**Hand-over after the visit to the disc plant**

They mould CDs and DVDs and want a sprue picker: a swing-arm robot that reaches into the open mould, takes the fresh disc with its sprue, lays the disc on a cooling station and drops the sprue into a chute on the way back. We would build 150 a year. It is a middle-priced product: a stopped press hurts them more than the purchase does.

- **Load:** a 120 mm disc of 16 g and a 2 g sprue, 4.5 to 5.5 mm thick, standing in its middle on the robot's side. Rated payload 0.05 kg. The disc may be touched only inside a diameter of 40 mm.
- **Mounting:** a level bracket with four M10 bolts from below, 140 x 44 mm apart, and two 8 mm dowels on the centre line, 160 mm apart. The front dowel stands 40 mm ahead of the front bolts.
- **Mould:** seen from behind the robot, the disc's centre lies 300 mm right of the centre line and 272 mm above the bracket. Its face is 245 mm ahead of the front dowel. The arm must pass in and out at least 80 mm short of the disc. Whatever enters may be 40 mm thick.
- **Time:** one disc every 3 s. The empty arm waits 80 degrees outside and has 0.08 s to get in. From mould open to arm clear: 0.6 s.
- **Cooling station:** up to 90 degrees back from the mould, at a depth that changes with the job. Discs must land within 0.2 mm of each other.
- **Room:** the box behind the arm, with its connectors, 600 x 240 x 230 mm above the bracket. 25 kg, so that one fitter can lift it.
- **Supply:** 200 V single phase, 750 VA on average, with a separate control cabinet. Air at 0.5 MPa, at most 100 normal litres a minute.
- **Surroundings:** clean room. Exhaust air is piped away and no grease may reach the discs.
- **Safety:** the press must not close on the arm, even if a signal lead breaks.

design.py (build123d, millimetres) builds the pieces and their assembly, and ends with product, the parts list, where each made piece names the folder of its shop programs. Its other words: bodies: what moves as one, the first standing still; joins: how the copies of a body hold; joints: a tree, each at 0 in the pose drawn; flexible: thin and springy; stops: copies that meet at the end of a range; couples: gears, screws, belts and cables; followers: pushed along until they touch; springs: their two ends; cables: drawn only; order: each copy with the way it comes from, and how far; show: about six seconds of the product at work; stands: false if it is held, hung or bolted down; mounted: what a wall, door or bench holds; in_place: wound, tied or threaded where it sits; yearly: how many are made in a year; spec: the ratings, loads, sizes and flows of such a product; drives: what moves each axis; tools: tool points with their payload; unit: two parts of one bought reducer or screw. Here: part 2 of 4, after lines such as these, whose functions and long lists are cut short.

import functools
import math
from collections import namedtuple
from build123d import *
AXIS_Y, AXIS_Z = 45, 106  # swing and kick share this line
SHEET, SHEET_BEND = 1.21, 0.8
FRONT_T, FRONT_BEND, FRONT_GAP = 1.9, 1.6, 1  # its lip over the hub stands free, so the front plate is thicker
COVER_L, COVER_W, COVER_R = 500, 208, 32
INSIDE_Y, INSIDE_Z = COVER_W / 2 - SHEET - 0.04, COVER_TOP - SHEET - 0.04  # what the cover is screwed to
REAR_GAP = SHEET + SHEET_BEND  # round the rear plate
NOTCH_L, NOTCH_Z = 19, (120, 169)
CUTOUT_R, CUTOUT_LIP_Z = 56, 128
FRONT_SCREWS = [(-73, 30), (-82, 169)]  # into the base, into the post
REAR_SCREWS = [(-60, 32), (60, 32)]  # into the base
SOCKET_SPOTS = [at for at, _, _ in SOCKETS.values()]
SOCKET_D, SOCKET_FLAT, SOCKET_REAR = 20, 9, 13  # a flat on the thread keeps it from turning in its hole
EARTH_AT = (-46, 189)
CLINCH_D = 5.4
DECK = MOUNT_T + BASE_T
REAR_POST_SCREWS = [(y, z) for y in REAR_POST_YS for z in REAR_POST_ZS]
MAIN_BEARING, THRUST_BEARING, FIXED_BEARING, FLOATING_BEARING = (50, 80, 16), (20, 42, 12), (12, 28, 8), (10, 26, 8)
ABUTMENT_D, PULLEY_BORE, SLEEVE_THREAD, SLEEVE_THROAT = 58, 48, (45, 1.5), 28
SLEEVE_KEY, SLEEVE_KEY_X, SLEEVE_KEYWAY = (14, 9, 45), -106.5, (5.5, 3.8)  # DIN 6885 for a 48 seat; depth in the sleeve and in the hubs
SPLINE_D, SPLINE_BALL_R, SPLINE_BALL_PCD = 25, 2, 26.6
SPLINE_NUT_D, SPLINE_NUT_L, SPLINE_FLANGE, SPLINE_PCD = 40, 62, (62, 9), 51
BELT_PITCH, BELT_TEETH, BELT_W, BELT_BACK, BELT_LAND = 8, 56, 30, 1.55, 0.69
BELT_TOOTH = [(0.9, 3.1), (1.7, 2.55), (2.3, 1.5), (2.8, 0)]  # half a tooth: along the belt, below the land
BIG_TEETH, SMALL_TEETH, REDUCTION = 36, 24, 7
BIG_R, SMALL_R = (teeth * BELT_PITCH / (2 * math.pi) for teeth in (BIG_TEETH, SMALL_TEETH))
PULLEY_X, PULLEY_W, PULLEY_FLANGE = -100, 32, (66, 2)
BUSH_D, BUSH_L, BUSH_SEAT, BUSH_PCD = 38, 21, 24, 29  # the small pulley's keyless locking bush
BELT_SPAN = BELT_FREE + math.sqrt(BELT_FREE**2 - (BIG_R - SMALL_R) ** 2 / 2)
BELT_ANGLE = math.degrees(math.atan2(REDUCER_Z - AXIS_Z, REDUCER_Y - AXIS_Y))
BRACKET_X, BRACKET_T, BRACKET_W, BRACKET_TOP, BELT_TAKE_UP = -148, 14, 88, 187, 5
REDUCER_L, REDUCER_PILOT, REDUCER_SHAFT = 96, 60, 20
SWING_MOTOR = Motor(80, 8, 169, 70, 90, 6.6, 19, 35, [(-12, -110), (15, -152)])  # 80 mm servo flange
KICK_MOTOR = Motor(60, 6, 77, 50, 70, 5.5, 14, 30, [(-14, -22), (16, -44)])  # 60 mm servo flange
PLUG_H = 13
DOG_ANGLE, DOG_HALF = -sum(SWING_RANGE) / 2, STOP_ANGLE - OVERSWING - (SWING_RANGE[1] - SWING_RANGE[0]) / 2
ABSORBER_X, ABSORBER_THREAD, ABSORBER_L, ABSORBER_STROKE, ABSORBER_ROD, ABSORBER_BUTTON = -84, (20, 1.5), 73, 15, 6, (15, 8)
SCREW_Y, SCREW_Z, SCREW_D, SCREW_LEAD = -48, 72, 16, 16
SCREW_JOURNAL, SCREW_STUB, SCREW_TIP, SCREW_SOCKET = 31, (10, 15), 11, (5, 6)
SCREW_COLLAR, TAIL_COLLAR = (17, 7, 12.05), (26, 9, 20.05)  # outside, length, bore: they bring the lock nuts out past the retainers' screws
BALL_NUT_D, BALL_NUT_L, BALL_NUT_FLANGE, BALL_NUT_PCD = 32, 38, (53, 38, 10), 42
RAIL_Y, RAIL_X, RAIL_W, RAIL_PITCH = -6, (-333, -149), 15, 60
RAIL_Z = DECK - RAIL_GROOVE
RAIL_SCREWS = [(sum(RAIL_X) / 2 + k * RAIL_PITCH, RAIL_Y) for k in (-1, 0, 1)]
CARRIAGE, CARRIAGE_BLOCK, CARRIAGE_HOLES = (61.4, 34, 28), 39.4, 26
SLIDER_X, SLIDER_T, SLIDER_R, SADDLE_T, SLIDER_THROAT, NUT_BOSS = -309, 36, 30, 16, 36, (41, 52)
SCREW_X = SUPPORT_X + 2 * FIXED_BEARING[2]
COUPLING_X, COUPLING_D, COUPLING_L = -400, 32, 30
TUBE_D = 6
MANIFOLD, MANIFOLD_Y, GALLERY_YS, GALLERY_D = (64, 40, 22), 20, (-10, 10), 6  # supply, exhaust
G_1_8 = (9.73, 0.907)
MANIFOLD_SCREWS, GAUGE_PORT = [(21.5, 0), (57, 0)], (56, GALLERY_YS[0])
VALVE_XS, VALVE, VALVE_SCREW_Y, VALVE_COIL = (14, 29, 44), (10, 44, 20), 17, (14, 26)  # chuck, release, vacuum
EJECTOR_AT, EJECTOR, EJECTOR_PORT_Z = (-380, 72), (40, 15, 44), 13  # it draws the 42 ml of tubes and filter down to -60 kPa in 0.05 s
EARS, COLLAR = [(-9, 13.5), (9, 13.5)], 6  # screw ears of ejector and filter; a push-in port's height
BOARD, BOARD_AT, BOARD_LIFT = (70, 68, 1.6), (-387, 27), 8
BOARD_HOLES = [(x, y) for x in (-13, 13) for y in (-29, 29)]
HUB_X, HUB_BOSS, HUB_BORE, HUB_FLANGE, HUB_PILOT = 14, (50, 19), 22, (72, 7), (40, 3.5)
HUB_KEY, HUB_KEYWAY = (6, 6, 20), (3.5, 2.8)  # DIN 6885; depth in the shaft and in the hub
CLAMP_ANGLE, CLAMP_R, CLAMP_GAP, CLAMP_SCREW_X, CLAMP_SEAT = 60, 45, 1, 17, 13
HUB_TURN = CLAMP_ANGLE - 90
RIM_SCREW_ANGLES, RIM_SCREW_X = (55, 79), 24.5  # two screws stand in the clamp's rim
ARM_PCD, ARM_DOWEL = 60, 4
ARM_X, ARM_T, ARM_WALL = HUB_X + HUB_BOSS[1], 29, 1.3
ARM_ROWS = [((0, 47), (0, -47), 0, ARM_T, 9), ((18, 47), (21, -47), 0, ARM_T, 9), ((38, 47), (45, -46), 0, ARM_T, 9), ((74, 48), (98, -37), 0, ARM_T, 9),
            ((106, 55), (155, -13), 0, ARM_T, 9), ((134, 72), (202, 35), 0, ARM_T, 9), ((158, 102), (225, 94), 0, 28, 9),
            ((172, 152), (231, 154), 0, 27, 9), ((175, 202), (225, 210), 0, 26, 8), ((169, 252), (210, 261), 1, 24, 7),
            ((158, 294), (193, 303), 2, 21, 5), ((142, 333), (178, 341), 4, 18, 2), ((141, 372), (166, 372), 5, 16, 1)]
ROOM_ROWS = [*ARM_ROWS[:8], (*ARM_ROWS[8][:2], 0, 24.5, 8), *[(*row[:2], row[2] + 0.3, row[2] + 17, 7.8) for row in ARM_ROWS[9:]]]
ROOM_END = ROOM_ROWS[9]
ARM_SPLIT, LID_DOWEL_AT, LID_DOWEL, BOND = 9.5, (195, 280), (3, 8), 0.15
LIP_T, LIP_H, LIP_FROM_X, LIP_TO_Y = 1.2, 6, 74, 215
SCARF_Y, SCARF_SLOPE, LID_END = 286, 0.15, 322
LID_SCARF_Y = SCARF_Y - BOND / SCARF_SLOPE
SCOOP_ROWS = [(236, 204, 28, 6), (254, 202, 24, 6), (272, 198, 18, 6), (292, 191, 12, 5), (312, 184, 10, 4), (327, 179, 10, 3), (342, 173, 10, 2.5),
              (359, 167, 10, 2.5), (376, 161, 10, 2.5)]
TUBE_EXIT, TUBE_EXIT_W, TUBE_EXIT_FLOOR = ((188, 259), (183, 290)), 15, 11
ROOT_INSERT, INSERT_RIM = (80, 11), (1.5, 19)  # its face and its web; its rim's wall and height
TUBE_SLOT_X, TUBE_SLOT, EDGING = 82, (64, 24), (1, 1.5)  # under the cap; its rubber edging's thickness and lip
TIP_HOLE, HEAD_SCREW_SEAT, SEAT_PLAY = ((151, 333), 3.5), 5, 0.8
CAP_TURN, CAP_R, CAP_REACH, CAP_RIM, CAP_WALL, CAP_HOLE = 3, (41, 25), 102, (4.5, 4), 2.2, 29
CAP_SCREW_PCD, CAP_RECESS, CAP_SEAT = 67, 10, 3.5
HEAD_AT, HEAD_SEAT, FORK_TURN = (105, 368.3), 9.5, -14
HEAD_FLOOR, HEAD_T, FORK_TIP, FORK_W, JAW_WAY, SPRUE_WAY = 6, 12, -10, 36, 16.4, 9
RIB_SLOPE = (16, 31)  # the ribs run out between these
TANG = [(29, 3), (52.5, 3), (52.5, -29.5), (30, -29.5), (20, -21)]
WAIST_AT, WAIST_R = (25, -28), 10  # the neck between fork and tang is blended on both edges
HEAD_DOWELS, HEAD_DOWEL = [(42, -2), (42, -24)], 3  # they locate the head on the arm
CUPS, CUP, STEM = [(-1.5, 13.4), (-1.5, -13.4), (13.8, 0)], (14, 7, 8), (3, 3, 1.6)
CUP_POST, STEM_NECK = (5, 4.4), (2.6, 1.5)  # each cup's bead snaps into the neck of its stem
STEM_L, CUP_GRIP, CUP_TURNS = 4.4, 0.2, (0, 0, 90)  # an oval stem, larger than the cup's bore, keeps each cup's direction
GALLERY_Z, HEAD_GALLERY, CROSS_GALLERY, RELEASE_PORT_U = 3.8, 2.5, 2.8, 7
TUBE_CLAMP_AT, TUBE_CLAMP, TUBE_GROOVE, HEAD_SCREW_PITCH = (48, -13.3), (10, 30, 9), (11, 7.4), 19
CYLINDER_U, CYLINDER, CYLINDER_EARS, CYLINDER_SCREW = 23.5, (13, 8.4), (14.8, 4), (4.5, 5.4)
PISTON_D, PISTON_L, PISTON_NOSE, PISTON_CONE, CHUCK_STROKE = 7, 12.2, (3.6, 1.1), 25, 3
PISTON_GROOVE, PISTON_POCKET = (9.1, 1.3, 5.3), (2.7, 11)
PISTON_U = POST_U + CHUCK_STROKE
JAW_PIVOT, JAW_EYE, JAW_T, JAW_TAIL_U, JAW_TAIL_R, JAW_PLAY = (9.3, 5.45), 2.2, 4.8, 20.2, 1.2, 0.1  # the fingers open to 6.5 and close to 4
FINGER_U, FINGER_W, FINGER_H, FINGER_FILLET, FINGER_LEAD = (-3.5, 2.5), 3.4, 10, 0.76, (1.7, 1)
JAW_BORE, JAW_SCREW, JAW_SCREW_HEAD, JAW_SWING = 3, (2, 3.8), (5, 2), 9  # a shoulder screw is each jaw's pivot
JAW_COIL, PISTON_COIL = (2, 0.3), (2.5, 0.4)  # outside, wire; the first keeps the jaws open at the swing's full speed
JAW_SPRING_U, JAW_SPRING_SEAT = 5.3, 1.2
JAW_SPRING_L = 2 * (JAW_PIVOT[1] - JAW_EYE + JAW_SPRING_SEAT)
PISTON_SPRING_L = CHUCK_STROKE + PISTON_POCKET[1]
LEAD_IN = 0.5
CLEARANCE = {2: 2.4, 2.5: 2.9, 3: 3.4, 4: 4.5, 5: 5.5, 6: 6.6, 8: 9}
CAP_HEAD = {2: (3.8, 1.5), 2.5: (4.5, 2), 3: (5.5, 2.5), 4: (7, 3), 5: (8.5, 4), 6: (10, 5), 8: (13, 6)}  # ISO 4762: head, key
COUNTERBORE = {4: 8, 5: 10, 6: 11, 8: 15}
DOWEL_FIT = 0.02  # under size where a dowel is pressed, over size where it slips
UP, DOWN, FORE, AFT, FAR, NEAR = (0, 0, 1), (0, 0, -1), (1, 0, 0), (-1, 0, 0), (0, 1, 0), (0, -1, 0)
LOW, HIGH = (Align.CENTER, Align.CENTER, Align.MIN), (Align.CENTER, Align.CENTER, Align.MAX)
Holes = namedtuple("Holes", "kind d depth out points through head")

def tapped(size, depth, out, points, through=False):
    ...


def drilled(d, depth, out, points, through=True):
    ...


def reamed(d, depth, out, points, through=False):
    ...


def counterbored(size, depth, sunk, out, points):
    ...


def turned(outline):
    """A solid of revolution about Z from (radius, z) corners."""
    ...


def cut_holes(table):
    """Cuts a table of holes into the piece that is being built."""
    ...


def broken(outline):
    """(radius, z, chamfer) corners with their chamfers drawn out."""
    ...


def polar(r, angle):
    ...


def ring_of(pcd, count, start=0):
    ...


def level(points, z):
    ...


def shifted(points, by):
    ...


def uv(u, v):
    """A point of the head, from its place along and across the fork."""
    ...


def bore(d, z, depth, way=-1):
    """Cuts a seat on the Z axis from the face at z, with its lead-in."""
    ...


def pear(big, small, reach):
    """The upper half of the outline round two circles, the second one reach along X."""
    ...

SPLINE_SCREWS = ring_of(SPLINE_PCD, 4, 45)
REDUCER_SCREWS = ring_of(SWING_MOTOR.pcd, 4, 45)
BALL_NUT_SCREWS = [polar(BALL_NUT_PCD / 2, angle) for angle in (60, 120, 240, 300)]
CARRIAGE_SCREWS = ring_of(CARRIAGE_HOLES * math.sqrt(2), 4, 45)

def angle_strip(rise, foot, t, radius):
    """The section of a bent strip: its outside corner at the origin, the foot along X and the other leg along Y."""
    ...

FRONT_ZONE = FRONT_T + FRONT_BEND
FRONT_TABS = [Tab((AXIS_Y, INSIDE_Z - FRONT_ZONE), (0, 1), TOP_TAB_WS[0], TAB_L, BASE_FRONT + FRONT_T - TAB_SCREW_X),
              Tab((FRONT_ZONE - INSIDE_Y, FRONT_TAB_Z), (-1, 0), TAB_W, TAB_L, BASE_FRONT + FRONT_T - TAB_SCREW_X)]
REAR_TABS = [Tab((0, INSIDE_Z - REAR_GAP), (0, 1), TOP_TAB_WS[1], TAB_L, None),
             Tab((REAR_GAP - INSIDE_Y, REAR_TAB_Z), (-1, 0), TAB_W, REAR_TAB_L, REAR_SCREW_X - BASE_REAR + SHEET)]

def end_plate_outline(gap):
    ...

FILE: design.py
def front_plate_face():
    with BuildSketch() as face:
        add(end_plate_outline(FRONT_GAP))
        for tab in FRONT_TABS:  # each tab is set in from the edge, between two reliefs
            with Locations(Location((*tab.at, 0), math.degrees(math.atan2(tab.out[1], tab.out[0])))):
                Rectangle(FRONT_ZONE, tab.width + FRONT_T, align=(Align.MIN, Align.CENTER), mode=Mode.SUBTRACT)
                with Locations(*[(FRONT_ZONE - FRONT_T, side * (tab.width + FRONT_T) / 2) for side in (-1, 1)]):
                    SlotOverall(2 * FRONT_ZONE, FRONT_T, mode=Mode.SUBTRACT)
        with Locations((AXIS_Y, AXIS_Z)):
            Circle(CUTOUT_R, mode=Mode.SUBTRACT)
            Rectangle(2 * CUTOUT_R, AXIS_Z, align=(Align.CENTER, Align.MAX), mode=Mode.SUBTRACT)
        with Locations((AXIS_Y, CUTOUT_LIP_Z)):
            Rectangle(COVER_W, CUTOUT_LIP_Z, align=(Align.MIN, Align.MAX), mode=Mode.SUBTRACT)
        with Locations(*FRONT_SCREWS):
            Circle(CLEARANCE[4] / 2, mode=Mode.SUBTRACT)
    return face.sketch


AIR_PORTS = [(MANIFOLD_Y + y, DECK + MANIFOLD[2] / 2) for y in GALLERY_YS]
EXHAUST_AT, BULKHEAD_D = (EJECTOR_AT[1] - 8, DECK + EJECTOR_PORT_Z + 3), 14


def flatted(play):
    """The section of a socket's thread."""
    with BuildSketch() as thread_:
        Circle(SOCKET_D / 2 + play)
        with Locations((SOCKET_FLAT + play, 0)):
            Rectangle(SOCKET_D, SOCKET_D, align=(Align.MIN, Align.CENTER), mode=Mode.SUBTRACT)
    return thread_.sketch


def rear_plate_face():
    socket_hole = flatted(0.1)
    with BuildSketch() as face:
        add(end_plate_outline(REAR_GAP))
        with Locations((INSIDE_Y - REAR_GAP, sum(NOTCH_Z) / 2)):
            RectangleRounded(NOTCH_L, NOTCH_Z[1] - NOTCH_Z[0], 2, mode=Mode.SUBTRACT)
        for d, points in ((CLEARANCE[4], REAR_SCREWS + REAR_POST_SCREWS), (17.5, AIR_PORTS), (BULKHEAD_D + 0.2, [EXHAUST_AT]), (CLINCH_D, [EARTH_AT])):
            with Locations(*points):
                Circle(d / 2, mode=Mode.SUBTRACT)
        with Locations(*SOCKET_SPOTS):
            add(socket_hole, mode=Mode.SUBTRACT)
    return face.sketch


def nut_holes(tabs, way, t, radius):
    return [drilled(CLINCH_D, t, (*tab.out, 0), [Vector(tab.at) + Vector(tab.out) * (t + radius) + (0, 0, way * tab.nut)]) for tab in tabs if tab.nut]


FRONT_NUTS, REAR_NUTS = nut_holes(FRONT_TABS, -1, FRONT_T, FRONT_BEND), nut_holes(REAR_TABS, 1, SHEET, SHEET_BEND)


def end_plate(face, tabs, nuts, way, t, radius):
    """Its outside lies on z = 0; the sheet and the tabs go along Z the given way."""
    with BuildPart() as plate:
        extrude(face, t, dir=(0, 0, way))
        for tab in tabs:
            out, inward = Vector(tab.out), Vector(0, 0, way)
            with BuildSketch(Plane(Vector(tab.at) + out * (t + radius), -out, inward.cross(out))):
                add(angle_strip(tab.length, t + radius + 1, t, radius))
            extrude(amount=tab.width / 2, both=True)
        cut_holes(nuts)
    return plate.part


def make_front_plate():
    return end_plate(front_plate_face(), FRONT_TABS, FRONT_NUTS, -1, FRONT_T, FRONT_BEND)


def make_rear_plate():
    return end_plate(rear_plate_face(), REAR_TABS, REAR_NUTS, 1, SHEET, SHEET_BEND)


# ================================================================ manifold and board
VALVE_SCREWS = [(x, side * VALVE_SCREW_Y) for x in VALVE_XS for side in (-1, 1)]
# The release valve has no way to the exhaust: through one it would let the vacuum out
VALVE_PORTS = [*[(x, GALLERY_YS[0]) for x in VALVE_XS], *[(x, GALLERY_YS[1]) for x in VALVE_XS[::2]]]
MANIFOLD_GRIP = 17
GALLERY_MOUTHS = [(0, y, MANIFOLD[2] / 2) for y in GALLERY_YS]
MANIFOLD_HOLES = [
    counterbored(4, MANIFOLD[2], MANIFOLD[2] - MANIFOLD_GRIP, UP, level(MANIFOLD_SCREWS, MANIFOLD[2])),
    drilled(3, MANIFOLD[2] / 2 - 1, UP, level([*VALVE_PORTS, GAUGE_PORT], MANIFOLD[2]), False),
    tapped(2.5, 6, UP, level(VALVE_SCREWS, MANIFOLD[2])),
    tapped(5, 5.5, UP, level([GAUGE_PORT], MANIFOLD[2])),
    tapped(G_1_8[0], 7.5, AFT, GALLERY_MOUTHS),  # G1/8
    drilled(GALLERY_D, GAUGE_PORT[0] + 1, AFT, GALLERY_MOUTHS, False),
]


def make_manifold():
    with BuildPart() as manifold:
        Box(*MANIFOLD, align=(Align.MIN, Align.CENTER, Align.MIN))
        cut_holes(MANIFOLD_HOLES)
    return manifold.part


def make_terminal_board():
    with BuildPart() as board:
        with BuildSketch():
            Rectangle(*BOARD[:2])
            with Locations(*BOARD_HOLES):
                Circle(1.6, mode=Mode.SUBTRACT)
        extrude(amount=BOARD[2])
    return board.part


# ================================================================ hub
FLANGE_Z = HUB_BOSS[1] + HUB_FLANGE[1]
HUB_L = FLANGE_Z + HUB_PILOT[1]
HUB_OUTLINE = broken([
    (HUB_PILOT[0] / 2 - 0.04, HUB_L, LEAD_IN), (HUB_PILOT[0] / 2 - 0.04, FLANGE_Z), (HUB_FLANGE[0] / 2, FLANGE_Z, LEAD_IN), (HUB_FLANGE[0] / 2, HUB_BOSS[1], LEAD_IN),
    (HUB_BOSS[0] / 2, HUB_BOSS[1]), (HUB_BOSS[0] / 2, 0, LEAD_IN), (HUB_BORE / 2, 0, LEAD_IN), (HUB_BORE / 2, HUB_L, LEAD_IN)])
CLAMP_SCREWS = [(side * CLAMP_SCREW_X, HUB_BOSS[1] / 2) for side in (-1, 1)]
HUB_HOLES = [
    tapped(5, HUB_FLANGE[1], UP, level(ring_of(ARM_PCD, 6, 30 - HUB_TURN), FLANGE_Z), True),
    reamed(ARM_DOWEL - DOWEL_FIT, HUB_FLANGE[1], UP, level([polar(ARM_PCD / 2, -HUB_TURN)], FLANGE_Z), True),
    counterbored(6, HUB_BOSS[0] / 2 - CLAMP_GAP / 2, HUB_BOSS[0] / 2 - CLAMP_SEAT, NEAR, [(x, -HUB_BOSS[0] / 2, z) for x, z in CLAMP_SCREWS]),
]


def make_hub():
    with BuildPart() as hub:
        add(turned(HUB_OUTLINE))
        with Locations((0, -CLAMP_GAP / 2, 0)):  # the clamp takes the place of the boss's upper half
            Box(HUB_FLANGE[0], HUB_FLANGE[0], HUB_BOSS[1], align=(Align.CENTER, Align.MIN, Align.MIN), mode=Mode.SUBTRACT)
        Box(HUB_KEY[0], HUB_BORE / 2 + HUB_KEYWAY[1], HUB_L, align=(Align.CENTER, Align.MAX, Align.MIN), mode=Mode.SUBTRACT)
        cut_holes(HUB_HOLES)
    return hub.part


CLAMP_Z = (CLAMP_GAP / 2, HUB_BOSS[1] - CLAMP_GAP / 2)
RIM_SCREW_WAYS = [polar(1, angle - HUB_TURN) for angle in RIM_SCREW_ANGLES]
CLAMP_HOLES = [
    tapped(6, 18, NEAR, [(x, CLAMP_GAP / 2, z) for x, z in CLAMP_SCREWS]),
    *[tapped(4, 8, (x, y, 0), [(x * CLAMP_R, y * CLAMP_R, RIM_SCREW_X - HUB_X)]) for x, y in RIM_SCREW_WAYS],
]


def make_hub_clamp():
    with BuildPart() as clamp:
        with BuildSketch(Plane.XY.offset(CLAMP_Z[0])):
            Circle(CLAMP_R)
            Circle(HUB_BORE / 2 - 0.01, mode=Mode.SUBTRACT)
            with Locations((0, CLAMP_GAP / 2)):
                Rectangle(2 * CLAMP_R, CLAMP_R, align=(Align.CENTER, Align.MIN), mode=Mode.INTERSECT)
        extrude(amount=CLAMP_Z[1] - CLAMP_Z[0])
        cut_holes(CLAMP_HOLES)
    return clamp.part


# ================================================================ arm
ARM_BOLTS, CAP_SCREWS = ring_of(ARM_PCD, 6, 30), ring_of(CAP_SCREW_PCD, 3, 60)
INSERT_WEB = ROOT_INSERT[1] - HUB_FLANGE[1]
ROOT_R, EDGE_R = ARM_ROWS[0][0][1], ARM_ROWS[0][-1]
RIM_R, RIM_ROUND = ROOT_R - ARM_WALL - BOND, EDGE_R - ARM_WALL - BOND  # the insert fills the root of the hollow
RIM_FOOT = EDGE_R - math.sqrt(RIM_ROUND**2 - (ROOT_INSERT[0] / 2 - ROOT_R + EDGE_R) ** 2)
INSERT_OUTLINE = broken([
    (RIM_R - INSERT_RIM[0], INSERT_RIM[1]), (RIM_R, INSERT_RIM[1], LEAD_IN), (RIM_R, EDGE_R), (ROOT_INSERT[0] / 2, RIM_FOOT), (ROOT_INSERT[0] / 2, 0, 0.3),
    (HUB_FLANGE[0] / 2 + 0.25, 0, LEAD_IN), (HUB_FLANGE[0] / 2 + 0.25, HUB_FLANGE[1]), (HUB_PILOT[0] / 2, HUB_FLANGE[1], LEAD_IN),  # 40 H7 on the hub's pilot
    (HUB_PILOT[0] / 2, ROOT_INSERT[1]), (RIM_R - INSERT_RIM[0], ROOT_INSERT[1])])
INSERT_HOLES = [
    drilled(CLEARANCE[5], INSERT_WEB, UP, level(ARM_BOLTS, ROOT_INSERT[1])),
    reamed(ARM_DOWEL + DOWEL_FIT, INSERT_WEB, UP, [(ARM_PCD / 2, 0, ROOT_INSERT[1])], True),
]


def make_root_insert():
    with BuildPart() as insert:
        with BuildSketch(Plane.XZ):
            with BuildLine():
                Polyline(*INSERT_OUTLINE[4:], *INSERT_OUTLINE[:4])
                RadiusArc(*INSERT_OUTLINE[3:5], RIM_ROUND)
            make_face()
        revolve(axis=Axis.Z)
        cut_holes(INSERT_HOLES)
    return insert.part


def arm_section(row, wall=0):
    inner, outer, rear, front, radius = Vector(row[0]), Vector(row[1]), *row[2:]
    across = (outer - inner).normalized()
    with BuildSketch(Plane((inner + outer) / 2 + (0, 0, (rear + front) / 2), across, Vector(UP).cross(across))) as section:
        RectangleRounded((outer - inner).length - 2 * wall, front - rear - 2 * wall, radius - wall)
    return section.sketch


def row_centre(row):
    return (Vector(row[0]) + Vector(row[1])) / 2


def round_end(row, wall, way):
    """Half a turn of a row's section, which closes a loft: way -1 at its start, 1 at its end."""
    across = Vector(row[1]) - Vector(row[0])
    with BuildPart() as end:
        revolve(arm_section(row, wall).split(Plane(row_centre(row), z_dir=across * way), Keep.TOP), Axis(row_centre(row), UP), 180)
    return end.part


def arm_loft(rows, wall=0):
    with BuildPart() as body:
        loft([arm_section(row, wall) for row in rows])
    return body.part


@functools.cache
def arm_skin():
    with BuildPart() as skin:
        add([arm_loft(ARM_ROWS), round_end(ARM_ROWS[0], 0, -1)])
        Box(1000, 1000, ARM_T, align=LOW, mode=Mode.INTERSECT)  # both faces are flat about the root
    return skin.part


def room_loft():
    return arm_loft(ROOM_ROWS, ARM_WALL).split(Plane(arm_section(ROOM_END).face()), Keep.BOTTOM)


@functools.cache
def arm_room():
    with BuildPart() as room:
        add([room_loft(), round_end(ROOM_ROWS[0], ARM_WALL, -1), round_end(ROOM_END, ARM_WALL, 1)])
    return room.part


def narrowed(row, by):
    step = (Vector(row[1]) - Vector(row[0])).normalized() * by
    return tuple(Vector(row[0]) + step)[:2], tuple(Vector(row[1]) - step)[:2], *row[2:]


LID_ROWS = [*ROOM_ROWS[:2], *[narrowed(row, BOND + LIP_T) for row in ROOM_ROWS[2:]]]  # past the insert, the lid's sides are thicker by its lip
LID_ROOM_END = LID_ROWS[ROOM_ROWS.index(ROOM_END)]


def lid_loft():
    return arm_loft(LID_ROWS, ARM_WALL).split(Plane(arm_section(ROOM_END).face()), Keep.BOTTOM)


@functools.cache
def lid_room():
    with BuildPart() as room:
        add([lid_loft(), round_end(LID_ROWS[0], ARM_WALL, -1), round_end(LID_ROOM_END, ARM_WALL, 1)])
    return room.part


def lid_lip():
    outer, inner = (section(body, Plane.XY.offset(ARM_SPLIT)) for body in (arm_loft(ROOM_ROWS, ARM_WALL + BOND), lid_loft()))
    with BuildSketch() as lip:
        add(outer)
        add(inner, mode=Mode.SUBTRACT)
        with Locations((LIP_FROM_X, LIP_TO_Y)):
            Rectangle(1000, 1000, align=(Align.MIN, Align.MAX), mode=Mode.INTERSECT)
    return lip.sketch


def lid_side(scarf_y):
    with BuildPart() as side:
        with BuildSketch(Plane.YZ):
            Polygon((-100, ARM_SPLIT), (-100, ARM_SPLIT - 100 * SCARF_SLOPE), (scarf_y + 100, ARM_SPLIT - 100 * SCARF_SLOPE), (scarf_y, ARM_SPLIT), align=None)
        extrude(amount=500, both=True)
    return side.part


def scoop():
    with BuildPart() as hollow:
        for y, rim, floor, radius in SCOOP_ROWS:
            with BuildSketch(Plane.XZ.offset(-y)):
                with Locations((rim, floor)):
                    RectangleRounded(100, 50, radius, align=(Align.MAX, Align.MIN))
        loft()
    return hollow.part


def head_seat():
    with BuildSketch() as seat:
        with Locations(shifted([(TANG[2][0] + SEAT_PLAY, TANG[2][1] - SEAT_PLAY)], HEAD_AT)[0]):
            RectangleRounded(30, 42, 3.6, align=(Align.MAX, Align.MIN))
    return seat.sketch


def tube_exit():
    with BuildSketch() as opening:
        SlotCenterPoint(sum(map(Vector, TUBE_EXIT), Vector()) / 2, TUBE_EXIT[1], TUBE_EXIT_W)
    return opening.sketch


def tube_entry():
    with BuildSketch() as opening:
        with Locations(polar(TUBE_SLOT_X, CAP_TURN)):
            SlotOverall(*TUBE_SLOT, rotation=CAP_TURN)
    return opening.sketch


HEAD_SCREWS = shifted([(0, side * HEAD_SCREW_PITCH / 2) for side in (-1, 1)], TUBE_CLAMP_AT)
ARM_WINDOW, CAP_NUT, TIP_REAR = HUB_PILOT[0] + 2, (3, 4.2, 6.3, 1.5), 4  # the clinch nuts: thread, shank, body, height
ARM_HOLES = [
    drilled(COUNTERBORE[5], 2 * ARM_WALL, UP, level(ARM_BOLTS, ARM_T)),
    drilled(CAP_NUT[1], 2 * ARM_WALL, UP, level(CAP_SCREWS, ARM_T)),
    reamed(LID_DOWEL[0] - DOWEL_FIT, LID_DOWEL[1] / 2, DOWN, [(*LID_DOWEL_AT, ARM_SPLIT)]),
    drilled(TIP_HOLE[1], 7, DOWN, [(*TIP_HOLE[0], TIP_REAR)]),
    Holes("drill", CLEARANCE[3], 7, DOWN, level(shifted(HEAD_SCREWS, HEAD_AT), TIP_REAR), True, (6.5, HEAD_SCREW_SEAT - TIP_REAR)),
    reamed(HEAD_DOWEL + DOWEL_FIT, HEAD_SEAT - TIP_REAR, DOWN, level(shifted(HEAD_DOWELS, HEAD_AT), TIP_REAR), True),
]
LID_HOLES = [reamed(LID_DOWEL[0] + DOWEL_FIT, LID_DOWEL[1] / 2 + 0.5, UP, [(*LID_DOWEL_AT, ARM_SPLIT)])]


def make_arm():
    with BuildPart() as arm:
        add(arm_skin())
        add([lid_side(SCARF_Y), arm_room(), scoop()], mode=Mode.SUBTRACT)
        for opening, floor in ((head_seat(), HEAD_SEAT), (tube_exit(), TUBE_EXIT_FLOOR), (tube_entry(), ARM_T / 2)):
            with BuildSketch(Plane.XY.offset(floor)):
                add(opening)
            extrude(amount=ARM_T, mode=Mode.SUBTRACT)
        cut_holes([drilled(ARM_WINDOW, 2 * ARM_WALL, UP, [(0, 0, ARM_T)]), *ARM_HOLES])
    return arm.part


def make_arm_lid():
    lip = lid_lip()
    with BuildPart() as lid:
        add(arm_skin())
        add(lid_side(LID_SCARF_Y), mode=Mode.INTERSECT)
        with BuildSketch(Plane.XY.offset(ARM_SPLIT)):
            add(lip)
        extrude(amount=LIP_H)
        add(lid_room(), mode=Mode.SUBTRACT)
        with Locations((0, LID_END, 0)):  # the scarf's feather edge is left off; the adhesive fills its place
            Box(1000, 100, ARM_T, align=(Align.CENTER, Align.MIN, Align.MIN), mode=Mode.SUBTRACT)
        Cylinder(ROOT_INSERT[0] / 2 + BOND, ARM_SPLIT, mode=Mode.SUBTRACT)
        cut_holes(LID_HOLES)
    return lid.part


def cap_body(wall):
    """The dome over its rim, less a wall."""
    half = pear(CAP_R[0] - CAP_RIM[0] - wall, CAP_R[1] - CAP_RIM[0] - wall, CAP_REACH)
    with BuildPart() as body:
        revolve(half.moved(Pos(0, 0, CAP_RIM[1])), Axis((0, 0, CAP_RIM[1]), FORE), 180)
        with BuildSketch():
            add(half if wall else pear(*CAP_R, CAP_REACH))
            mirror(about=Plane.XZ)
        extrude(amount=CAP_RIM[1])
        if not wall:
            fillet(body.faces().filter_by(Plane.XY).sort_by(Axis.Z)[-1].outer_wire().edges(), 1.5)
    return body.part


def screw_recesses(wall):
    with BuildPart() as recesses:
        with BuildSketch(Plane.XY.offset(-1 if wall else CAP_SEAT)):
            with PolarLocations(CAP_SCREW_PCD / 2 + 10, len(CAP_SCREWS), 60 - CAP_TURN):
                SlotCenterToCenter(20, CAP_RECESS + 2 * wall)
        extrude(amount=2 * CAP_R[0])
    return recesses.part


def make_cap():
    with BuildPart() as cap:
        add(cap_body(0))
        add(cap_body(CAP_WALL) - screw_recesses(CAP_WALL), mode=Mode.SUBTRACT)
        add(screw_recesses(0), mode=Mode.SUBTRACT)
        Cylinder(CAP_HOLE / 2, 2 * CAP_R[0], align=LOW, mode=Mode.SUBTRACT)
        cut_holes([drilled(CLEARANCE[3] + 0.2, CAP_SEAT, UP, level(ring_of(CAP_SCREW_PCD, len(CAP_SCREWS), 60 - CAP_TURN), CAP_SEAT))])
    return cap.part


# ================================================================ head and sprue chuck
FORK_BACK = (*uv(-1, 0), 0)
VACUUM_PORT = (uv(*CUPS[2])[0], TANG[-1][1], GALLERY_Z)
FORK_SLANT = math.tan(math.radians(-FORK_TURN))
CROSSINGS = [CUPS[2][0] - v * FORK_SLANT for _, v in CUPS[:2]]  # where the cross gallery meets each prong's
PLUGS = [(*uv(FORK_TIP, v), GALLERY_Z) for _, v in CUPS[:2]]
CYLINDER_SCREWS = [uv(CYLINDER_U + CYLINDER_SCREW[0], side * CYLINDER_SCREW[1]) for side in (-1, 1)]
JAW_SCREWS = [uv(JAW_PIVOT[0], side * JAW_PIVOT[1]) for side in (1, -1)]
HEAD_HOLES = [
    drilled(STEM[2], HEAD_T + STEM[1] - GALLERY_Z, UP, level([uv(*cup) for cup in CUPS], HEAD_T + STEM[1]), False),
    tapped(JAW_SCREW[0], HEAD_FLOOR, UP, level(JAW_SCREWS, HEAD_FLOOR), True),
    drilled(CLEARANCE[3], HEAD_FLOOR, UP, level(HEAD_SCREWS, HEAD_FLOOR)),
    drilled(CLEARANCE[2], HEAD_FLOOR, UP, level(CYLINDER_SCREWS, HEAD_FLOOR)),
    tapped(5, 4.3, DOWN, [(*uv(RELEASE_PORT_U, CUPS[1][1]), 0)]),  # M5 air ports
    tapped(5, 4.3, NEAR, [VACUUM_PORT]),
    drilled(CROSS_GALLERY, uv(CROSSINGS[0], CUPS[0][1])[1] - VACUUM_PORT[1], NEAR, [VACUUM_PORT], False),
    drilled(HEAD_GALLERY, CROSSINGS[0] - FORK_TIP, FORK_BACK, PLUGS[:1], False),
    drilled(HEAD_GALLERY, CROSSINGS[1] - FORK_TIP - 2, FORK_BACK, PLUGS[1:], False),
    reamed(HEAD_DOWEL - DOWEL_FIT, 3.5, DOWN, level(HEAD_DOWELS, 0)),
    tapped(3, 4, FORK_BACK, PLUGS),
]


def stem(less=0):
    with BuildPart() as peg:
        Cylinder((STEM_NECK[0] - less) / 2, STEM_NECK[1], align=LOW)
        with BuildSketch(Plane.XY.offset(STEM_NECK[1])):
            SlotOverall(STEM_L - less, STEM[0] - less)
        extrude(amount=STEM[1] - STEM_NECK[1])
    return peg.part


CUP_SEATS = [Location((*uv(*cup), HEAD_T), FORK_TURN + turn) for cup, turn in zip(CUPS, CUP_TURNS)]


def make_head():
    half = FORK_W / 2
    heel = (TANG[-1][1] - uv(0, -half)[1]) / uv(1, 0)[1]
    fork = Plane.XY.rotated((0, 0, FORK_TURN))
    with BuildPart() as head:
        with BuildSketch() as outline:
            Polygon(*[uv(u, v) for u, v in ((heel, -half), (FORK_TIP, -half), (FORK_TIP, half), (10, half))], *TANG, align=None)
            with Locations(WAIST_AT):
                Circle(WAIST_R, mode=Mode.SUBTRACT)
            corners = outline.vertices().sort_by_distance((*TANG[0], 0))
            fillet(corners[1:], 2)
            fillet(outline.vertices().sort_by_distance((*TANG[0], 0))[0], WAIST_R)
            with Locations(uv(FORK_TIP, 0)):  # the sprue enters between the prongs
                SlotCenterToCenter(-2 * FORK_TIP, SPRUE_WAY, rotation=FORK_TURN, mode=Mode.SUBTRACT)
        extrude(amount=HEAD_T, dir=UP)
        with BuildSketch(fork.offset(HEAD_FLOOR)):
            Rectangle(200, JAW_WAY)
            with Locations(CUPS[2]):
                RectangleRounded(*CUP_POST, 1.2, mode=Mode.SUBTRACT)
        extrude(amount=HEAD_T, mode=Mode.SUBTRACT)
        with BuildSketch(Plane.XZ.rotated((0, 0, FORK_TURN))):
            Polygon((RIB_SLOPE[0], HEAD_T), (RIB_SLOPE[1], HEAD_FLOOR), (100, HEAD_FLOOR), (100, HEAD_T), align=None)
        extrude(amount=100, both=True, mode=Mode.SUBTRACT)
        with Locations(*CUP_SEATS):
            add(stem())
        cut_holes(HEAD_HOLES)
    return head.part


TUBE_CLAMP_HOLES = [tapped(3, TUBE_CLAMP[2], DOWN, [(0, side * HEAD_SCREW_PITCH / 2, 0) for side in (-1, 1)], True)]

def make_tube_clamp():
    with BuildPart() as clamp:
        with BuildSketch():
            RectangleRounded(*TUBE_CLAMP[:2], 0.8)
        extrude(amount=TUBE_CLAMP[2])
        Box(TUBE_CLAMP[0], *TUBE_GROOVE, align=LOW, mode=Mode.SUBTRACT)
        cut_holes(TUBE_CLAMP_HOLES)
    return clamp.part


CYLINDER_BORE_L = PISTON_U + PISTON_L - CYLINDER_U
CYLINDER_HOLES = [
    tapped(2, CYLINDER_EARS[1], UP, [(CYLINDER_SCREW[0], side * CYLINDER_SCREW[1], CYLINDER_EARS[1]) for side in (-1, 1)], True),
    tapped(3, CYLINDER[0] - CYLINDER_BORE_L, FORE, [(CYLINDER[0], 0, CYLINDER[1] / 2)], True),  # M3 air port
]


def make_chuck_cylinder():
    with BuildPart() as cylinder:
        Box(CYLINDER[0], CYLINDER[1], CYLINDER[1], align=(Align.MIN, Align.CENTER, Align.MIN))
        Box(CYLINDER[0], *CYLINDER_EARS, align=(Align.MIN, Align.CENTER, Align.MIN))
        with Locations(Plane((0, 0, CYLINDER[1] / 2), z_dir=FORE)):
            Cylinder(PISTON_D / 2, CYLINDER_BORE_L, align=LOW, mode=Mode.SUBTRACT)
            Cone(PISTON_D / 2 + 0.3, PISTON_D / 2, 0.3, align=LOW, mode=Mode.SUBTRACT)
        cut_holes(CYLINDER_HOLES)
    return cylinder.part


PISTON_R, NOSE_R, CONE_SLOPE = PISTON_D / 2 - 0.04, PISTON_NOSE[0] / 2, math.tan(math.radians(PISTON_CONE))
CONE_END = PISTON_NOSE[1] + (PISTON_R - NOSE_R) / CONE_SLOPE
PISTON_OUTLINE = broken([(0, PISTON_L), (PISTON_R, PISTON_L, 0.5), (PISTON_R, CONE_END), (NOSE_R, PISTON_NOSE[1]), (NOSE_R, 0), (0, 0)])


def make_piston():
    with BuildPart() as piston:
        add(turned(PISTON_OUTLINE))
        with BuildSketch(Plane.XY.offset(PISTON_GROOVE[0])):  # O-ring 5.2 x 1
            Circle(PISTON_D / 2)
            Circle(PISTON_GROOVE[2] / 2, mode=Mode.SUBTRACT)
        extrude(amount=PISTON_GROOVE[1], mode=Mode.SUBTRACT)
        Cylinder(PISTON_POCKET[0] / 2, PISTON_POCKET[1], align=LOW, mode=Mode.SUBTRACT)
    return piston.part


JAW_TAIL_V = NOSE_R + (JAW_TAIL_U - PISTON_U - PISTON_NOSE[1]) * CONE_SLOPE + (JAW_TAIL_R + 0.01) / math.cos(math.radians(PISTON_CONE))


def jaw_holes(side):
    return [drilled(JAW_BORE + 0.03, JAW_T, UP, [(0, 0, JAW_T)]),  # ground after hardening
            drilled(JAW_COIL[0] + 0.2, JAW_SPRING_SEAT, (0, -side, 0), [(JAW_SPRING_U - JAW_PIVOT[0], -side * JAW_EYE, JAW_T / 2)], False)]


def make_upper_jaw():
    tail = Vector(JAW_TAIL_U, JAW_TAIL_V) - Vector(JAW_PIVOT)
    with BuildSketch() as lever:
        add(pear(JAW_EYE, JAW_TAIL_R, tail.length))
        mirror(about=Plane.XZ)
    with BuildPart() as jaw:
        with BuildSketch():
            add(lever.sketch, rotation=math.degrees(math.atan2(tail.Y, tail.X)))
            Rectangle(JAW_PIVOT[0] - FINGER_U[0], 2 * JAW_EYE, align=(Align.MAX, Align.CENTER))
        extrude(amount=JAW_T, dir=UP)
        with BuildSketch() as finger:
            with Locations((FINGER_U[0] - JAW_PIVOT[0], -JAW_EYE)):
                Rectangle(FINGER_U[1] - FINGER_U[0], FINGER_W, align=Align.MIN)
            fillet(finger.vertices().sort_by(Axis((0, 0, 0), (1, 1, 0)))[-1], 1)
        extrude(amount=FINGER_H)
        foot = [edge for edge in jaw.edges() if abs(edge.center().Z - JAW_T) < 0.01 and edge.center().X < FINGER_U[1] - JAW_PIVOT[0] + 0.01]
        fillet([edge for edge in foot if edge.center().X > FINGER_U[0] - JAW_PIVOT[0] + 0.01 and abs(edge.center().Y) < JAW_EYE - 0.01], FINGER_FILLET)
        with BuildSketch(Plane.XY.shift_origin((FINGER_U[0] - JAW_PIVOT[0], -JAW_EYE, 0))):  # the lead-in for the sprue
            Polygon((0, 0), (FINGER_LEAD[0], 0), (0, FINGER_LEAD[1]), align=None)
        extrude(amount=FINGER_H, mode=Mode.SUBTRACT)
        cut_holes(jaw_holes(1))
    return jaw.part


def make_lower_jaw():
    with BuildPart() as jaw:
        add(mirror(make_upper_jaw(), Plane.XZ, mode=Mode.PRIVATE))
    return jaw.part


def coil(outer, wire, length):
    return turned([(outer / 2 - wire, 0), (outer / 2, 0), (outer / 2, length), (outer / 2 - wire, length)])


def make_jaw_spring():
    return coil(*JAW_COIL, JAW_SPRING_L)


def make_piston_spring():
    return coil(*PISTON_COIL, PISTON_SPRING_L)


# ================================================================ bought: fasteners
def hexagon(flats, z, height):
    with BuildPart() as prism:
        with BuildSketch(Plane.XY.offset(z)):
            RegularPolygon(flats / 2, 6, major_radius=False, rotation=30)
        extrude(amount=height)
    return prism.part


def barrel(outer, z0, z1, inner=0):
    return turned([(inner / 2, z0), (outer / 2, z0), (outer / 2, z1), (inner / 2, z1)])


def shank(d, length):
    return turned(broken([(0, 0), (d / 2, 0), (d / 2, -length, d / 9), (0, -length)]))


def domed_head(d, rim, height, crown):
    with BuildPart() as head:
        with BuildSketch(Plane.XZ):
            with BuildLine():
                Polyline((crown / 2, height), (0, height), (0, 0), (d / 2, 0), (d / 2, rim))
                RadiusArc((crown / 2, height), (d / 2, rim), 0.4 * d)
            make_face()
        revolve(axis=Axis.Z)
    return head.part


def cap_screw(d, length):
    head, key = CAP_HEAD[d]
    with BuildPart() as screw:
        add([shank(d, length), turned(broken([(0, d), (head / 2, d, d / 10), (head / 2, 0), (0, 0)]))])
        add(hexagon(key, 0.45 * d, d), mode=Mode.SUBTRACT)
    return screw.part


def button_screw(d, length):
    with BuildPart() as screw:
        add([shank(d, length), domed_head(1.9 * d, d / 12, 0.55 * d, 0.85 * d)])
        add(hexagon(d / 2 + 0.5, 0.2 * d, d), mode=Mode.SUBTRACT)
    return screw.part


def pan_screw(d, length):
    with BuildPart() as screw:
        add([shank(d, length), domed_head(2 * d, 1.4, 3.1, 4.9)])
        with PolarLocations(0, 2, 0, 180), Locations((0, 0, 1.3)):
            Box(4.4, 1, d, align=LOW, mode=Mode.SUBTRACT)
    return screw.part


def set_screw(d, length):
    with BuildPart() as screw:
        add(shank(d, length))
        add(hexagon(d / 2, -0.4 * d, d), mode=Mode.SUBTRACT)
    return screw.part


def shoulder_screw():
    """Its shoulder stands on z = 0."""
    shoulder, (head, height) = JAW_T + 2 * JAW_PLAY, JAW_SCREW_HEAD
    with BuildPart() as screw:
        add([shank(*JAW_SCREW), barrel(JAW_BORE - 0.04, 0, shoulder), barrel(head, shoulder, shoulder + height)])
        add(hexagon(2, shoulder + 0.6, height), mode=Mode.SUBTRACT)
    return screw.part


def dowel(d, length):
    return turned(broken([(0, 0), (d / 2, 0, d / 10), (d / 2, length, d / 10), (0, length)]))


@functools.cache
def standard(name):
    """A screw or a dowel, by its standard and size."""
    family, size = name.split()
    shapes = {"ISO4762": cap_screw, "ISO7380": button_screw, "ISO7045": pan_screw, "ISO4026": set_screw, "ISO2338": dowel}
    return shapes[family](*map(float, size.lstrip("M").split("x")))


WASHER, EARTH_WASHER = (12, 1.6, 6.4), (8, 0.6, 4.3)  # outside, thickness, bore
# Slotted bearing nuts with a spring ring crimped in, which grips the thread: thread, pitch, outside, width, face
LOCK_NUTS = {"M45": (*SLEEVE_THREAD, 65, 12.5, 56), "M20": (20, 1, 32, 7.7, 26), "M12": (12, 1, 22, 5.4, 17)}
CLINCH_H, STUD_L, STANDOFF_THREAD = 2, 8, 6


def washer(size):
    return barrel(size[0], 0, size[1], size[2])


def clinch_nut(d=4, neck=CLINCH_D, body=7.9, height=CLINCH_H):
    return turned([(d / 2, -0.9), (neck / 2, -0.9), (neck / 2, 0), (body / 2, 0), (body / 2, height), (d / 2, height)])


def lock_nut(size):
    d, _, outer, width, face = LOCK_NUTS[size]
    with BuildPart() as nut:
        add(turned([(d / 2, 0), (face / 2, 0), (outer / 2, width / 4), (outer / 2, width), (d / 2, width)]))
        with PolarLocations(outer / 2, 4):
            Box(4, outer / 8, width, align=LOW, mode=Mode.SUBTRACT)
    return nut.part


def panel_nut(d, flats, height):
    with BuildPart() as nut:
        add(hexagon(flats, 0, height))
        Hole(d / 2)
    return nut.part


def parallel_key(size):
    with BuildPart() as key:
        with BuildSketch():
            SlotOverall(size[2], size[0])
        extrude(amount=size[1])
    return key.part


def circlip():
    with BuildPart() as clip:
        with BuildSketch():
            with Locations((0, 0.3)):
                Circle(6.3)
            with Locations((0, -6)):
                RectangleRounded(8.4, 4, 1.5)
                Rectangle(2.4, 8, mode=Mode.SUBTRACT)
            Circle(4.8, mode=Mode.SUBTRACT)
            with Locations((-2.7, -6.3), (2.7, -6.3)):
                Circle(0.75, mode=Mode.SUBTRACT)
        extrude(amount=1)
    return clip.part


def board_standoff():
    with BuildPart() as standoff:
        add([hexagon(5.5, 0, BOARD_LIFT), shank(3, STANDOFF_THREAD)])
        add(barrel(3, BOARD_LIFT - STANDOFF_THREAD, BOARD_LIFT), mode=Mode.SUBTRACT)
    return standoff.part


# ================================================================ bought: bearings, seals and guides
def race(size):
    return size[0] + 0.32 * (size[1] - size[0])


def inner_ring(size):
    return barrel(race(size), 0, size[2], size[0])


def outer_ring(size):
    """With the balls, their cage and the seals"""
    return turned(broken([(race(size) / 2 + 0.3, 0), (size[1] / 2, 0, 0.3), (size[1] / 2, size[2], 0.3), (race(size) / 2 + 0.3, size[2])]))


def oil_seal(size):
    r, outer, w = SPLINE_D / 2, size[0] / 2 + 0.04, size[1]
    with BuildPart() as seal:
        add(turned([(r + 1.5, 0), (outer, 0), (outer, w), (outer - 1.4, w), (outer - 1.4, 1.5), (r + 2.9, 1.5), (r + 2.9, w - 1), (r + 0.8, w - 1), (r, w - 2.2), (r + 1.5, 2)]))
        with Locations(*level(ring_of(SPLINE_BALL_PCD, 4), w - 2.2)):  # the lip's lobes close the spline's grooves
            Cylinder(SPLINE_BALL_R, 1.6)
    return seal.part


def o_ring():
    with BuildPart() as ring:
        Torus(3.1, 0.5)
    return ring.part


SHAFT_SHOULDER, SHAFT_TAIL, SHAFT_NOSE = SLIDER_X + 2 * THRUST_BEARING[2], SLIDER_X - TAIL_COLLAR[1] - 11, HUB_X + HUB_L - 0.5
HUB_KEY_X = HUB_X + 14
SPLINE_GRIP = 3.6


def spline_shaft():
    with BuildPart() as shaft:
        add(turned(broken([
            (0, SHAFT_NOSE), (HUB_BORE / 2 - 0.01, SHAFT_NOSE, 1), (HUB_BORE / 2 - 0.01, HUB_X), (SPLINE_D / 2, HUB_X, 0.3), (SPLINE_D / 2, SHAFT_SHOULDER, 0.5),
            (THRUST_BEARING[0] / 2, SHAFT_SHOULDER), (THRUST_BEARING[0] / 2, SHAFT_TAIL, 1), (0, SHAFT_TAIL)])))
        with Locations(*level(ring_of(SPLINE_BALL_PCD, 4), SHAFT_SHOULDER)):
            Cylinder(SPLINE_BALL_R, HUB_X - SHAFT_SHOULDER, align=LOW, mode=Mode.SUBTRACT)
        with Locations(Plane((*polar(HUB_BORE / 2 - HUB_KEYWAY[0], HUB_TURN - 90), HUB_KEY_X), UP, (*polar(1, HUB_TURN - 90), 0))):
            add(parallel_key(HUB_KEY), mode=Mode.SUBTRACT)
    return shaft.part


def spline_nut():
    with BuildPart() as nut:
        add([barrel(SPLINE_FLANGE[0], 0, SPLINE_FLANGE[1], SPLINE_D + 0.4), barrel(SPLINE_NUT_D - 0.02, -SPLINE_NUT_L, 0, SPLINE_D + 0.4)])
        with Locations(*level(ring_of(SPLINE_BALL_PCD, 4), 4 - SPLINE_NUT_L)):  # the rows of balls
            Cylinder(SPLINE_BALL_R - 0.03, SPLINE_NUT_L, align=LOW)
        with Locations(*level(SPLINE_SCREWS, SPLINE_FLANGE[1])):
            CounterBoreHole(CLEARANCE[5] / 2, 4.75, SPLINE_FLANGE[1] - SPLINE_GRIP, SPLINE_FLANGE[1])
    return nut.part


SCREW_L = BRACKET_X - SCREW_X


def ball_screw():
    groove = SCREW_L + FLOATING_BEARING[2]
    with BuildPart() as screw:
        add(turned(broken([
            (0, SCREW_L + SCREW_TIP), (FLOATING_BEARING[0] / 2, SCREW_L + SCREW_TIP, 0.5), (FLOATING_BEARING[0] / 2, SCREW_L), (SCREW_D / 2, SCREW_L, 1),
            (SCREW_D / 2, 0, 0.5), (FIXED_BEARING[0] / 2, 0), (FIXED_BEARING[0] / 2, -SCREW_JOURNAL, 0.5), (SCREW_STUB[0] / 2, -SCREW_JOURNAL),
            (SCREW_STUB[0] / 2, -SCREW_JOURNAL - SCREW_STUB[1], 0.5), (0, -SCREW_JOURNAL - SCREW_STUB[1])])))
        add(barrel(SCREW_D, groove, groove + 1.1, 9.6), mode=Mode.SUBTRACT)  # DIN 471 10 x 1
        add(hexagon(SCREW_SOCKET[0], SCREW_L + SCREW_TIP - SCREW_SOCKET[1], SCREW_SOCKET[1]), mode=Mode.SUBTRACT)  # a key holds it against its lock nut
    return screw.part


def ball_nut():
    across, flats, t = BALL_NUT_FLANGE
    with BuildPart() as nut:
        with BuildSketch():
            Circle(across / 2)
            Rectangle(flats, across, mode=Mode.INTERSECT)
            with Locations(*BALL_NUT_SCREWS):
                Circle(CLEARANCE[4] / 2, mode=Mode.SUBTRACT)
        extrude(amount=-t)
        Cylinder(BALL_NUT_D / 2, BALL_NUT_L - t, align=LOW)
        Hole(SCREW_D / 2 + 0.02)
    return nut.part


RAIL_SEAT, CARRIAGE_GAP, CARRIAGE_THREAD = 9.7, 4.3, 5
CARRIAGE_AT = (SLIDER_X + SLIDER_T / 2, RAIL_Y, RAIL_Z)


def rail_bar(length, play):
    w, waist, h = RAIL_W / 2 + play, RAIL_W / 2 - 2 + play, RAIL_W
    with BuildPart() as bar:
        with BuildSketch(Plane.YZ):
            Polygon((0, 0), (w, 0), (w, 6.8), (waist, 8.7), (waist, 10.2), (w, 12), (w, h - 0.8 + play), (w - 0.8, h + play), (0, h + play), align=None)
            mirror(about=Plane.YZ)
        extrude(amount=length / 2, both=True)
    return bar.part


def rail():
    with BuildPart() as bar:
        add(rail_bar(RAIL_X[1] - RAIL_X[0], 0))
        with Locations((0, 0, RAIL_W)), GridLocations(RAIL_PITCH, 1, len(RAIL_SCREWS), 1):
            CounterBoreHole(CLEARANCE[4] / 2, 3.75, RAIL_W - RAIL_SEAT)
    return bar.part


def carriage():
    length, width, height = CARRIAGE
    with BuildPart() as block:
        with Locations((0, 0, CARRIAGE_GAP)):
            Box(CARRIAGE_BLOCK, width, height - CARRIAGE_GAP, align=LOW)
            Box(length, width - 1, height - CARRIAGE_GAP - 1.2, align=LOW)
        add(rail_bar(length, 0.05), mode=Mode.SUBTRACT)
        with Locations(*level(CARRIAGE_SCREWS, height)):
            Hole(2, CARRIAGE_THREAD)
    return block.part


def bumper(d, length, thread):
    with BuildPart() as pad:
        Cylinder(d / 2, length, align=LOW)
        fillet(pad.edges().group_by(Axis.Z)[-1], 0.8)
        add(shank(thread, STUD_L))
    return pad.part


def absorber_body():
    """Its nose stands on z = 0; the piston, the oil and the return spring stay undrawn"""
    with BuildPart() as body:
        add(turned(broken([(0, 0), (ABSORBER_THREAD[0] / 2, 0, 1), (ABSORBER_THREAD[0] / 2, 6 - ABSORBER_L, 1), (0, 6 - ABSORBER_L)])))
        add(hexagon(14, -ABSORBER_L, 6))
        add(barrel(ABSORBER_ROD, -2 * ABSORBER_STROKE, 0), mode=Mode.SUBTRACT)
    return body.part


def absorber_rod():
    with BuildPart() as rod:
        add([barrel(ABSORBER_ROD - 0.04, -ABSORBER_STROKE, ABSORBER_STROKE), barrel(ABSORBER_BUTTON[0], ABSORBER_STROKE, ABSORBER_STROKE + ABSORBER_BUTTON[1])])
    return rod.part


# ================================================================ bought: motors and gearing
MOTOR_PILOT_H, MOTOR_PLUG = 3, (16, 20)


def rotor_outline(motor, play):
    shaft, core = motor.shaft / 2 + play, motor.flange / 4 + play
    return [(0, motor.shaft_l), (shaft, motor.shaft_l), (shaft, play - 18), (core, play - 18), (core, -motor.length / 2 - play), (0, -motor.length / 2 - play)]


def servo_motor(motor):
    """Case, stator and encoder, with the plugs on top."""
    corners = ring_of(motor.pcd, 4, 45)
    with BuildPart() as case:
        with BuildSketch():
            RectangleRounded(motor.flange, motor.flange, 3)
        extrude(amount=-motor.length)
        with BuildSketch(Plane.XY.offset(-motor.ear)):  # the corners are relieved for the screws
            with PolarLocations(motor.pcd / 2 + 5, 4, 45):
                SlotCenterToCenter(10, 1.8 * motor.hole)
        extrude(amount=-motor.length, mode=Mode.SUBTRACT)
        Cylinder(motor.pilot / 2 - 0.01, MOTOR_PILOT_H, align=LOW)
        with Locations(*[(x, motor.flange / 2, z) for x, z in motor.plugs]):
            Box(MOTOR_PLUG[0], PLUG_H, MOTOR_PLUG[1], align=(Align.CENTER, Align.MIN, Align.CENTER))
        cut_holes([drilled(motor.hole, motor.ear, UP, level(corners, 0))])
        add(turned(rotor_outline(motor, 0.1)), mode=Mode.SUBTRACT)
    return case.part


def servo_rotor(motor):
    return turned(rotor_outline(motor, 0))


SMALL_PULLEY_X = PULLEY_X - PULLEY_W / 2
REDUCER_COLLAR = PULLEY_X - PULLEY_W - BRACKET_X
REDUCER_NOSE = REDUCER_COLLAR + PULLEY_W
REDUCER_THREAD, CARRIER_Z = 14, (-24, -44)


def carrier_outline(play):
    return [(0, REDUCER_COLLAR), (12.5 + play, REDUCER_COLLAR), (12.5 + play, CARRIER_Z[0] + play), (25 + play, CARRIER_Z[0] + play),
            (25 + play, CARRIER_Z[1] - play), (0, CARRIER_Z[1] - play)]


def reducer_housing():
    with BuildPart() as housing:
        with BuildSketch():
            RectangleRounded(SWING_MOTOR.flange, SWING_MOTOR.flange, 4)
        extrude(amount=-REDUCER_L)
        add(barrel(2 * SWING_MOTOR.flange, -58, -20, SWING_MOTOR.flange - 2), mode=Mode.SUBTRACT)  # the ring gear's round waist
        Cylinder(REDUCER_PILOT / 2, 8, align=LOW)
        add([turned(carrier_outline(0.1)), barrel(32.2, -REDUCER_L, CARRIER_Z[1]), barrel(SWING_MOTOR.pilot, -REDUCER_L, MOTOR_PILOT_H + 1 - REDUCER_L)], mode=Mode.SUBTRACT)
        with Locations(*level(REDUCER_SCREWS, 0), *level(REDUCER_SCREWS, REDUCER_THREAD - REDUCER_L)):
            Cylinder(3, REDUCER_THREAD, align=HIGH, mode=Mode.SUBTRACT)
    return housing.part


def reducer_output():
    """The planet carrier and its shaft."""
    with BuildPart() as output:
        add([turned(carrier_outline(0)), barrel(REDUCER_SHAFT, 0, REDUCER_NOSE)])
    return output.part


def reducer_input():
    """The sun gear's shaft with its slit clamp hub."""
    mouth, floor = MOTOR_PILOT_H + 3 - REDUCER_L, SWING_MOTOR.shaft_l + 1 - REDUCER_L
    with BuildPart() as hub:
        add(barrel(32, mouth, CARRIER_Z[1] - 0.1))
        add(barrel(SWING_MOTOR.shaft, mouth, floor), mode=Mode.SUBTRACT)
        with Locations((0, 0, mouth)):
            Box(32, 1, 16, align=(Align.MIN, Align.CENTER, Align.MIN), mode=Mode.SUBTRACT)
    return hub.part


def coupling():
    with BuildPart() as hubs:
        add([barrel(COUPLING_D, 0, COUPLING_L / 2, KICK_MOTOR.shaft), barrel(COUPLING_D, COUPLING_L / 2, COUPLING_L, SCREW_STUB[0])])
        add(barrel(COUPLING_D, 12, COUPLING_L - 12, COUPLING_D - 6), mode=Mode.SUBTRACT)  # the disc pack
        with Locations((0, 0, 0), (0, 0, COUPLING_L - 10)):
            Box(COUPLING_D, 1, 10, align=(Align.MIN, Align.CENTER, Align.MIN), mode=Mode.SUBTRACT)
    return hubs.part


BELT_LEAN = math.asin((BIG_R - SMALL_R) / BELT_SPAN)
BELT_RUN, SMALL_WRAP = BELT_SPAN * math.cos(BELT_LEAN), SMALL_R * (math.pi - 2 * BELT_LEAN)


def on_belt(s, h):
    """The point s along the pitch line and h outside it, with the large pulley at the origin and the small one on X."""
    top = math.pi / 2 - BELT_LEAN
    if s < BELT_RUN:
        return (BIG_R + h) * math.cos(top) + s * math.sin(top), (BIG_R + h) * math.sin(top) - s * math.cos(top)
    s -= BELT_RUN
    if s < SMALL_WRAP:
        return BELT_SPAN + (SMALL_R + h) * math.cos(top - s / SMALL_R), (SMALL_R + h) * math.sin(top - s / SMALL_R)
    s -= SMALL_WRAP
    if s < BELT_RUN:
        return BELT_SPAN + (SMALL_R + h) * math.cos(top) - s * math.sin(top), -(SMALL_R + h) * math.sin(top) - s * math.cos(top)
    return polar(BIG_R + h, -math.degrees(top + (s - BELT_RUN) / BIG_R))


def belt():
    tooth = [(-u, depth) for u, depth in BELT_TOOTH[::-1]] + BELT_TOOTH
    with BuildPart() as loop:
        with BuildSketch():
            add(pear(BIG_R + BELT_BACK, SMALL_R + BELT_BACK, BELT_SPAN))
            mirror(about=Plane.XZ)
            Polygon(*[on_belt((k + 0.5) * BELT_PITCH + u, -BELT_LAND - depth) for k in range(BELT_TEETH) for u, depth in tooth][::-1], align=None, mode=Mode.SUBTRACT)
        extrude(amount=BELT_W / 2, both=True)
    return loop.part


def toothed_rim(r, teeth, centre, tooth):
    """A pulley's rim, with one groove under that tooth of the belt."""
    x, y = on_belt((tooth + 0.5) * BELT_PITCH, 0)
    with BuildSketch() as rim:
        Circle(r - BELT_LAND - 0.02)
        with PolarLocations(r - BELT_LAND - 0.4, teeth, BELT_ANGLE + math.degrees(math.atan2(y, x - centre))):
            Circle(2.9, mode=Mode.SUBTRACT)
    return rim.sketch


def large_pulley():
    with BuildPart() as pulley:
        extrude(toothed_rim(BIG_R, BIG_TEETH, 0, BELT_TEETH - 5), PULLEY_W, dir=DOWN)
        Hole(PULLEY_BORE / 2)
        Box(PULLEY_BORE / 2 + SLEEVE_KEYWAY[1], SLEEVE_KEY[0], PULLEY_W, rotation=(0, 0, DOG_ANGLE), align=(Align.MIN, Align.CENTER, Align.MAX), mode=Mode.SUBTRACT)
    return pulley.part


BUSH_FLOOR = PULLEY_W / 2 + PULLEY_FLANGE[1] - BUSH_SEAT


def small_pulley():
    with BuildPart() as pulley:
        extrude(toothed_rim(SMALL_R, SMALL_TEETH, BELT_SPAN, int(BELT_RUN / BELT_PITCH) + 3), PULLEY_W / 2, both=True)
        with Locations((0, 0, PULLEY_W / 2)):
            Cylinder(PULLEY_FLANGE[0] / 2, PULLEY_FLANGE[1], align=LOW)
        Hole(REDUCER_SHAFT / 2 + 0.01)
        bore(BUSH_D, BUSH_FLOOR + BUSH_SEAT, BUSH_SEAT)
    return pulley.part


def locking_bush():
    """Two slit taper rings, which its six screws draw together."""
    with BuildPart() as bush:
        add(barrel(BUSH_D, 0, BUSH_L, REDUCER_SHAFT))
        Box(BUSH_D, 1, BUSH_L, align=(Align.MIN, Align.CENTER, Align.MIN), mode=Mode.SUBTRACT)
        with Locations(*level(ring_of(BUSH_PCD, 6, 30), BUSH_L)):
            add(barrel(CAP_HEAD[4][0], 0, 4))
            add(hexagon(CAP_HEAD[4][1], 1.8, 4), mode=Mode.SUBTRACT)
    return bush.part


# ================================================================ bought: air parts
PORT_D, EAR_T = 9.8, 3
VALVE_OUTLET_Y, VALVE_COIL_Y, EJECTOR_PORT_X = 8, -6, 9
AIR_FITTING, GAUGE_FITTING = (G_1_8[0], 6, 14, 21, 8, 6), (5, 4, 12, 19, TUBE_D, 2.5)  # thread, its length, flats, height, tube, bore
NIPPLE, BARB, ELBOW = (8, 14), (5, 2.5, 6.5), (8, 11)  # flats, length; flats, hexagon, length; body, reach
SWITCH_ELBOW, SWITCH_PLUG_Z = (7.5, 15.5), -10.5
BULKHEAD_L = 17


def push_in_port(point, out):
    with BuildPart() as port:
        with Locations(Plane(point, z_dir=out)):
            add(turned([(0, -2), (PORT_D / 2, -2), (PORT_D / 2, COLLAR), (TUBE_D / 2, COLLAR), (TUBE_D / 2, 1), (0, 1)]))
    return port.part
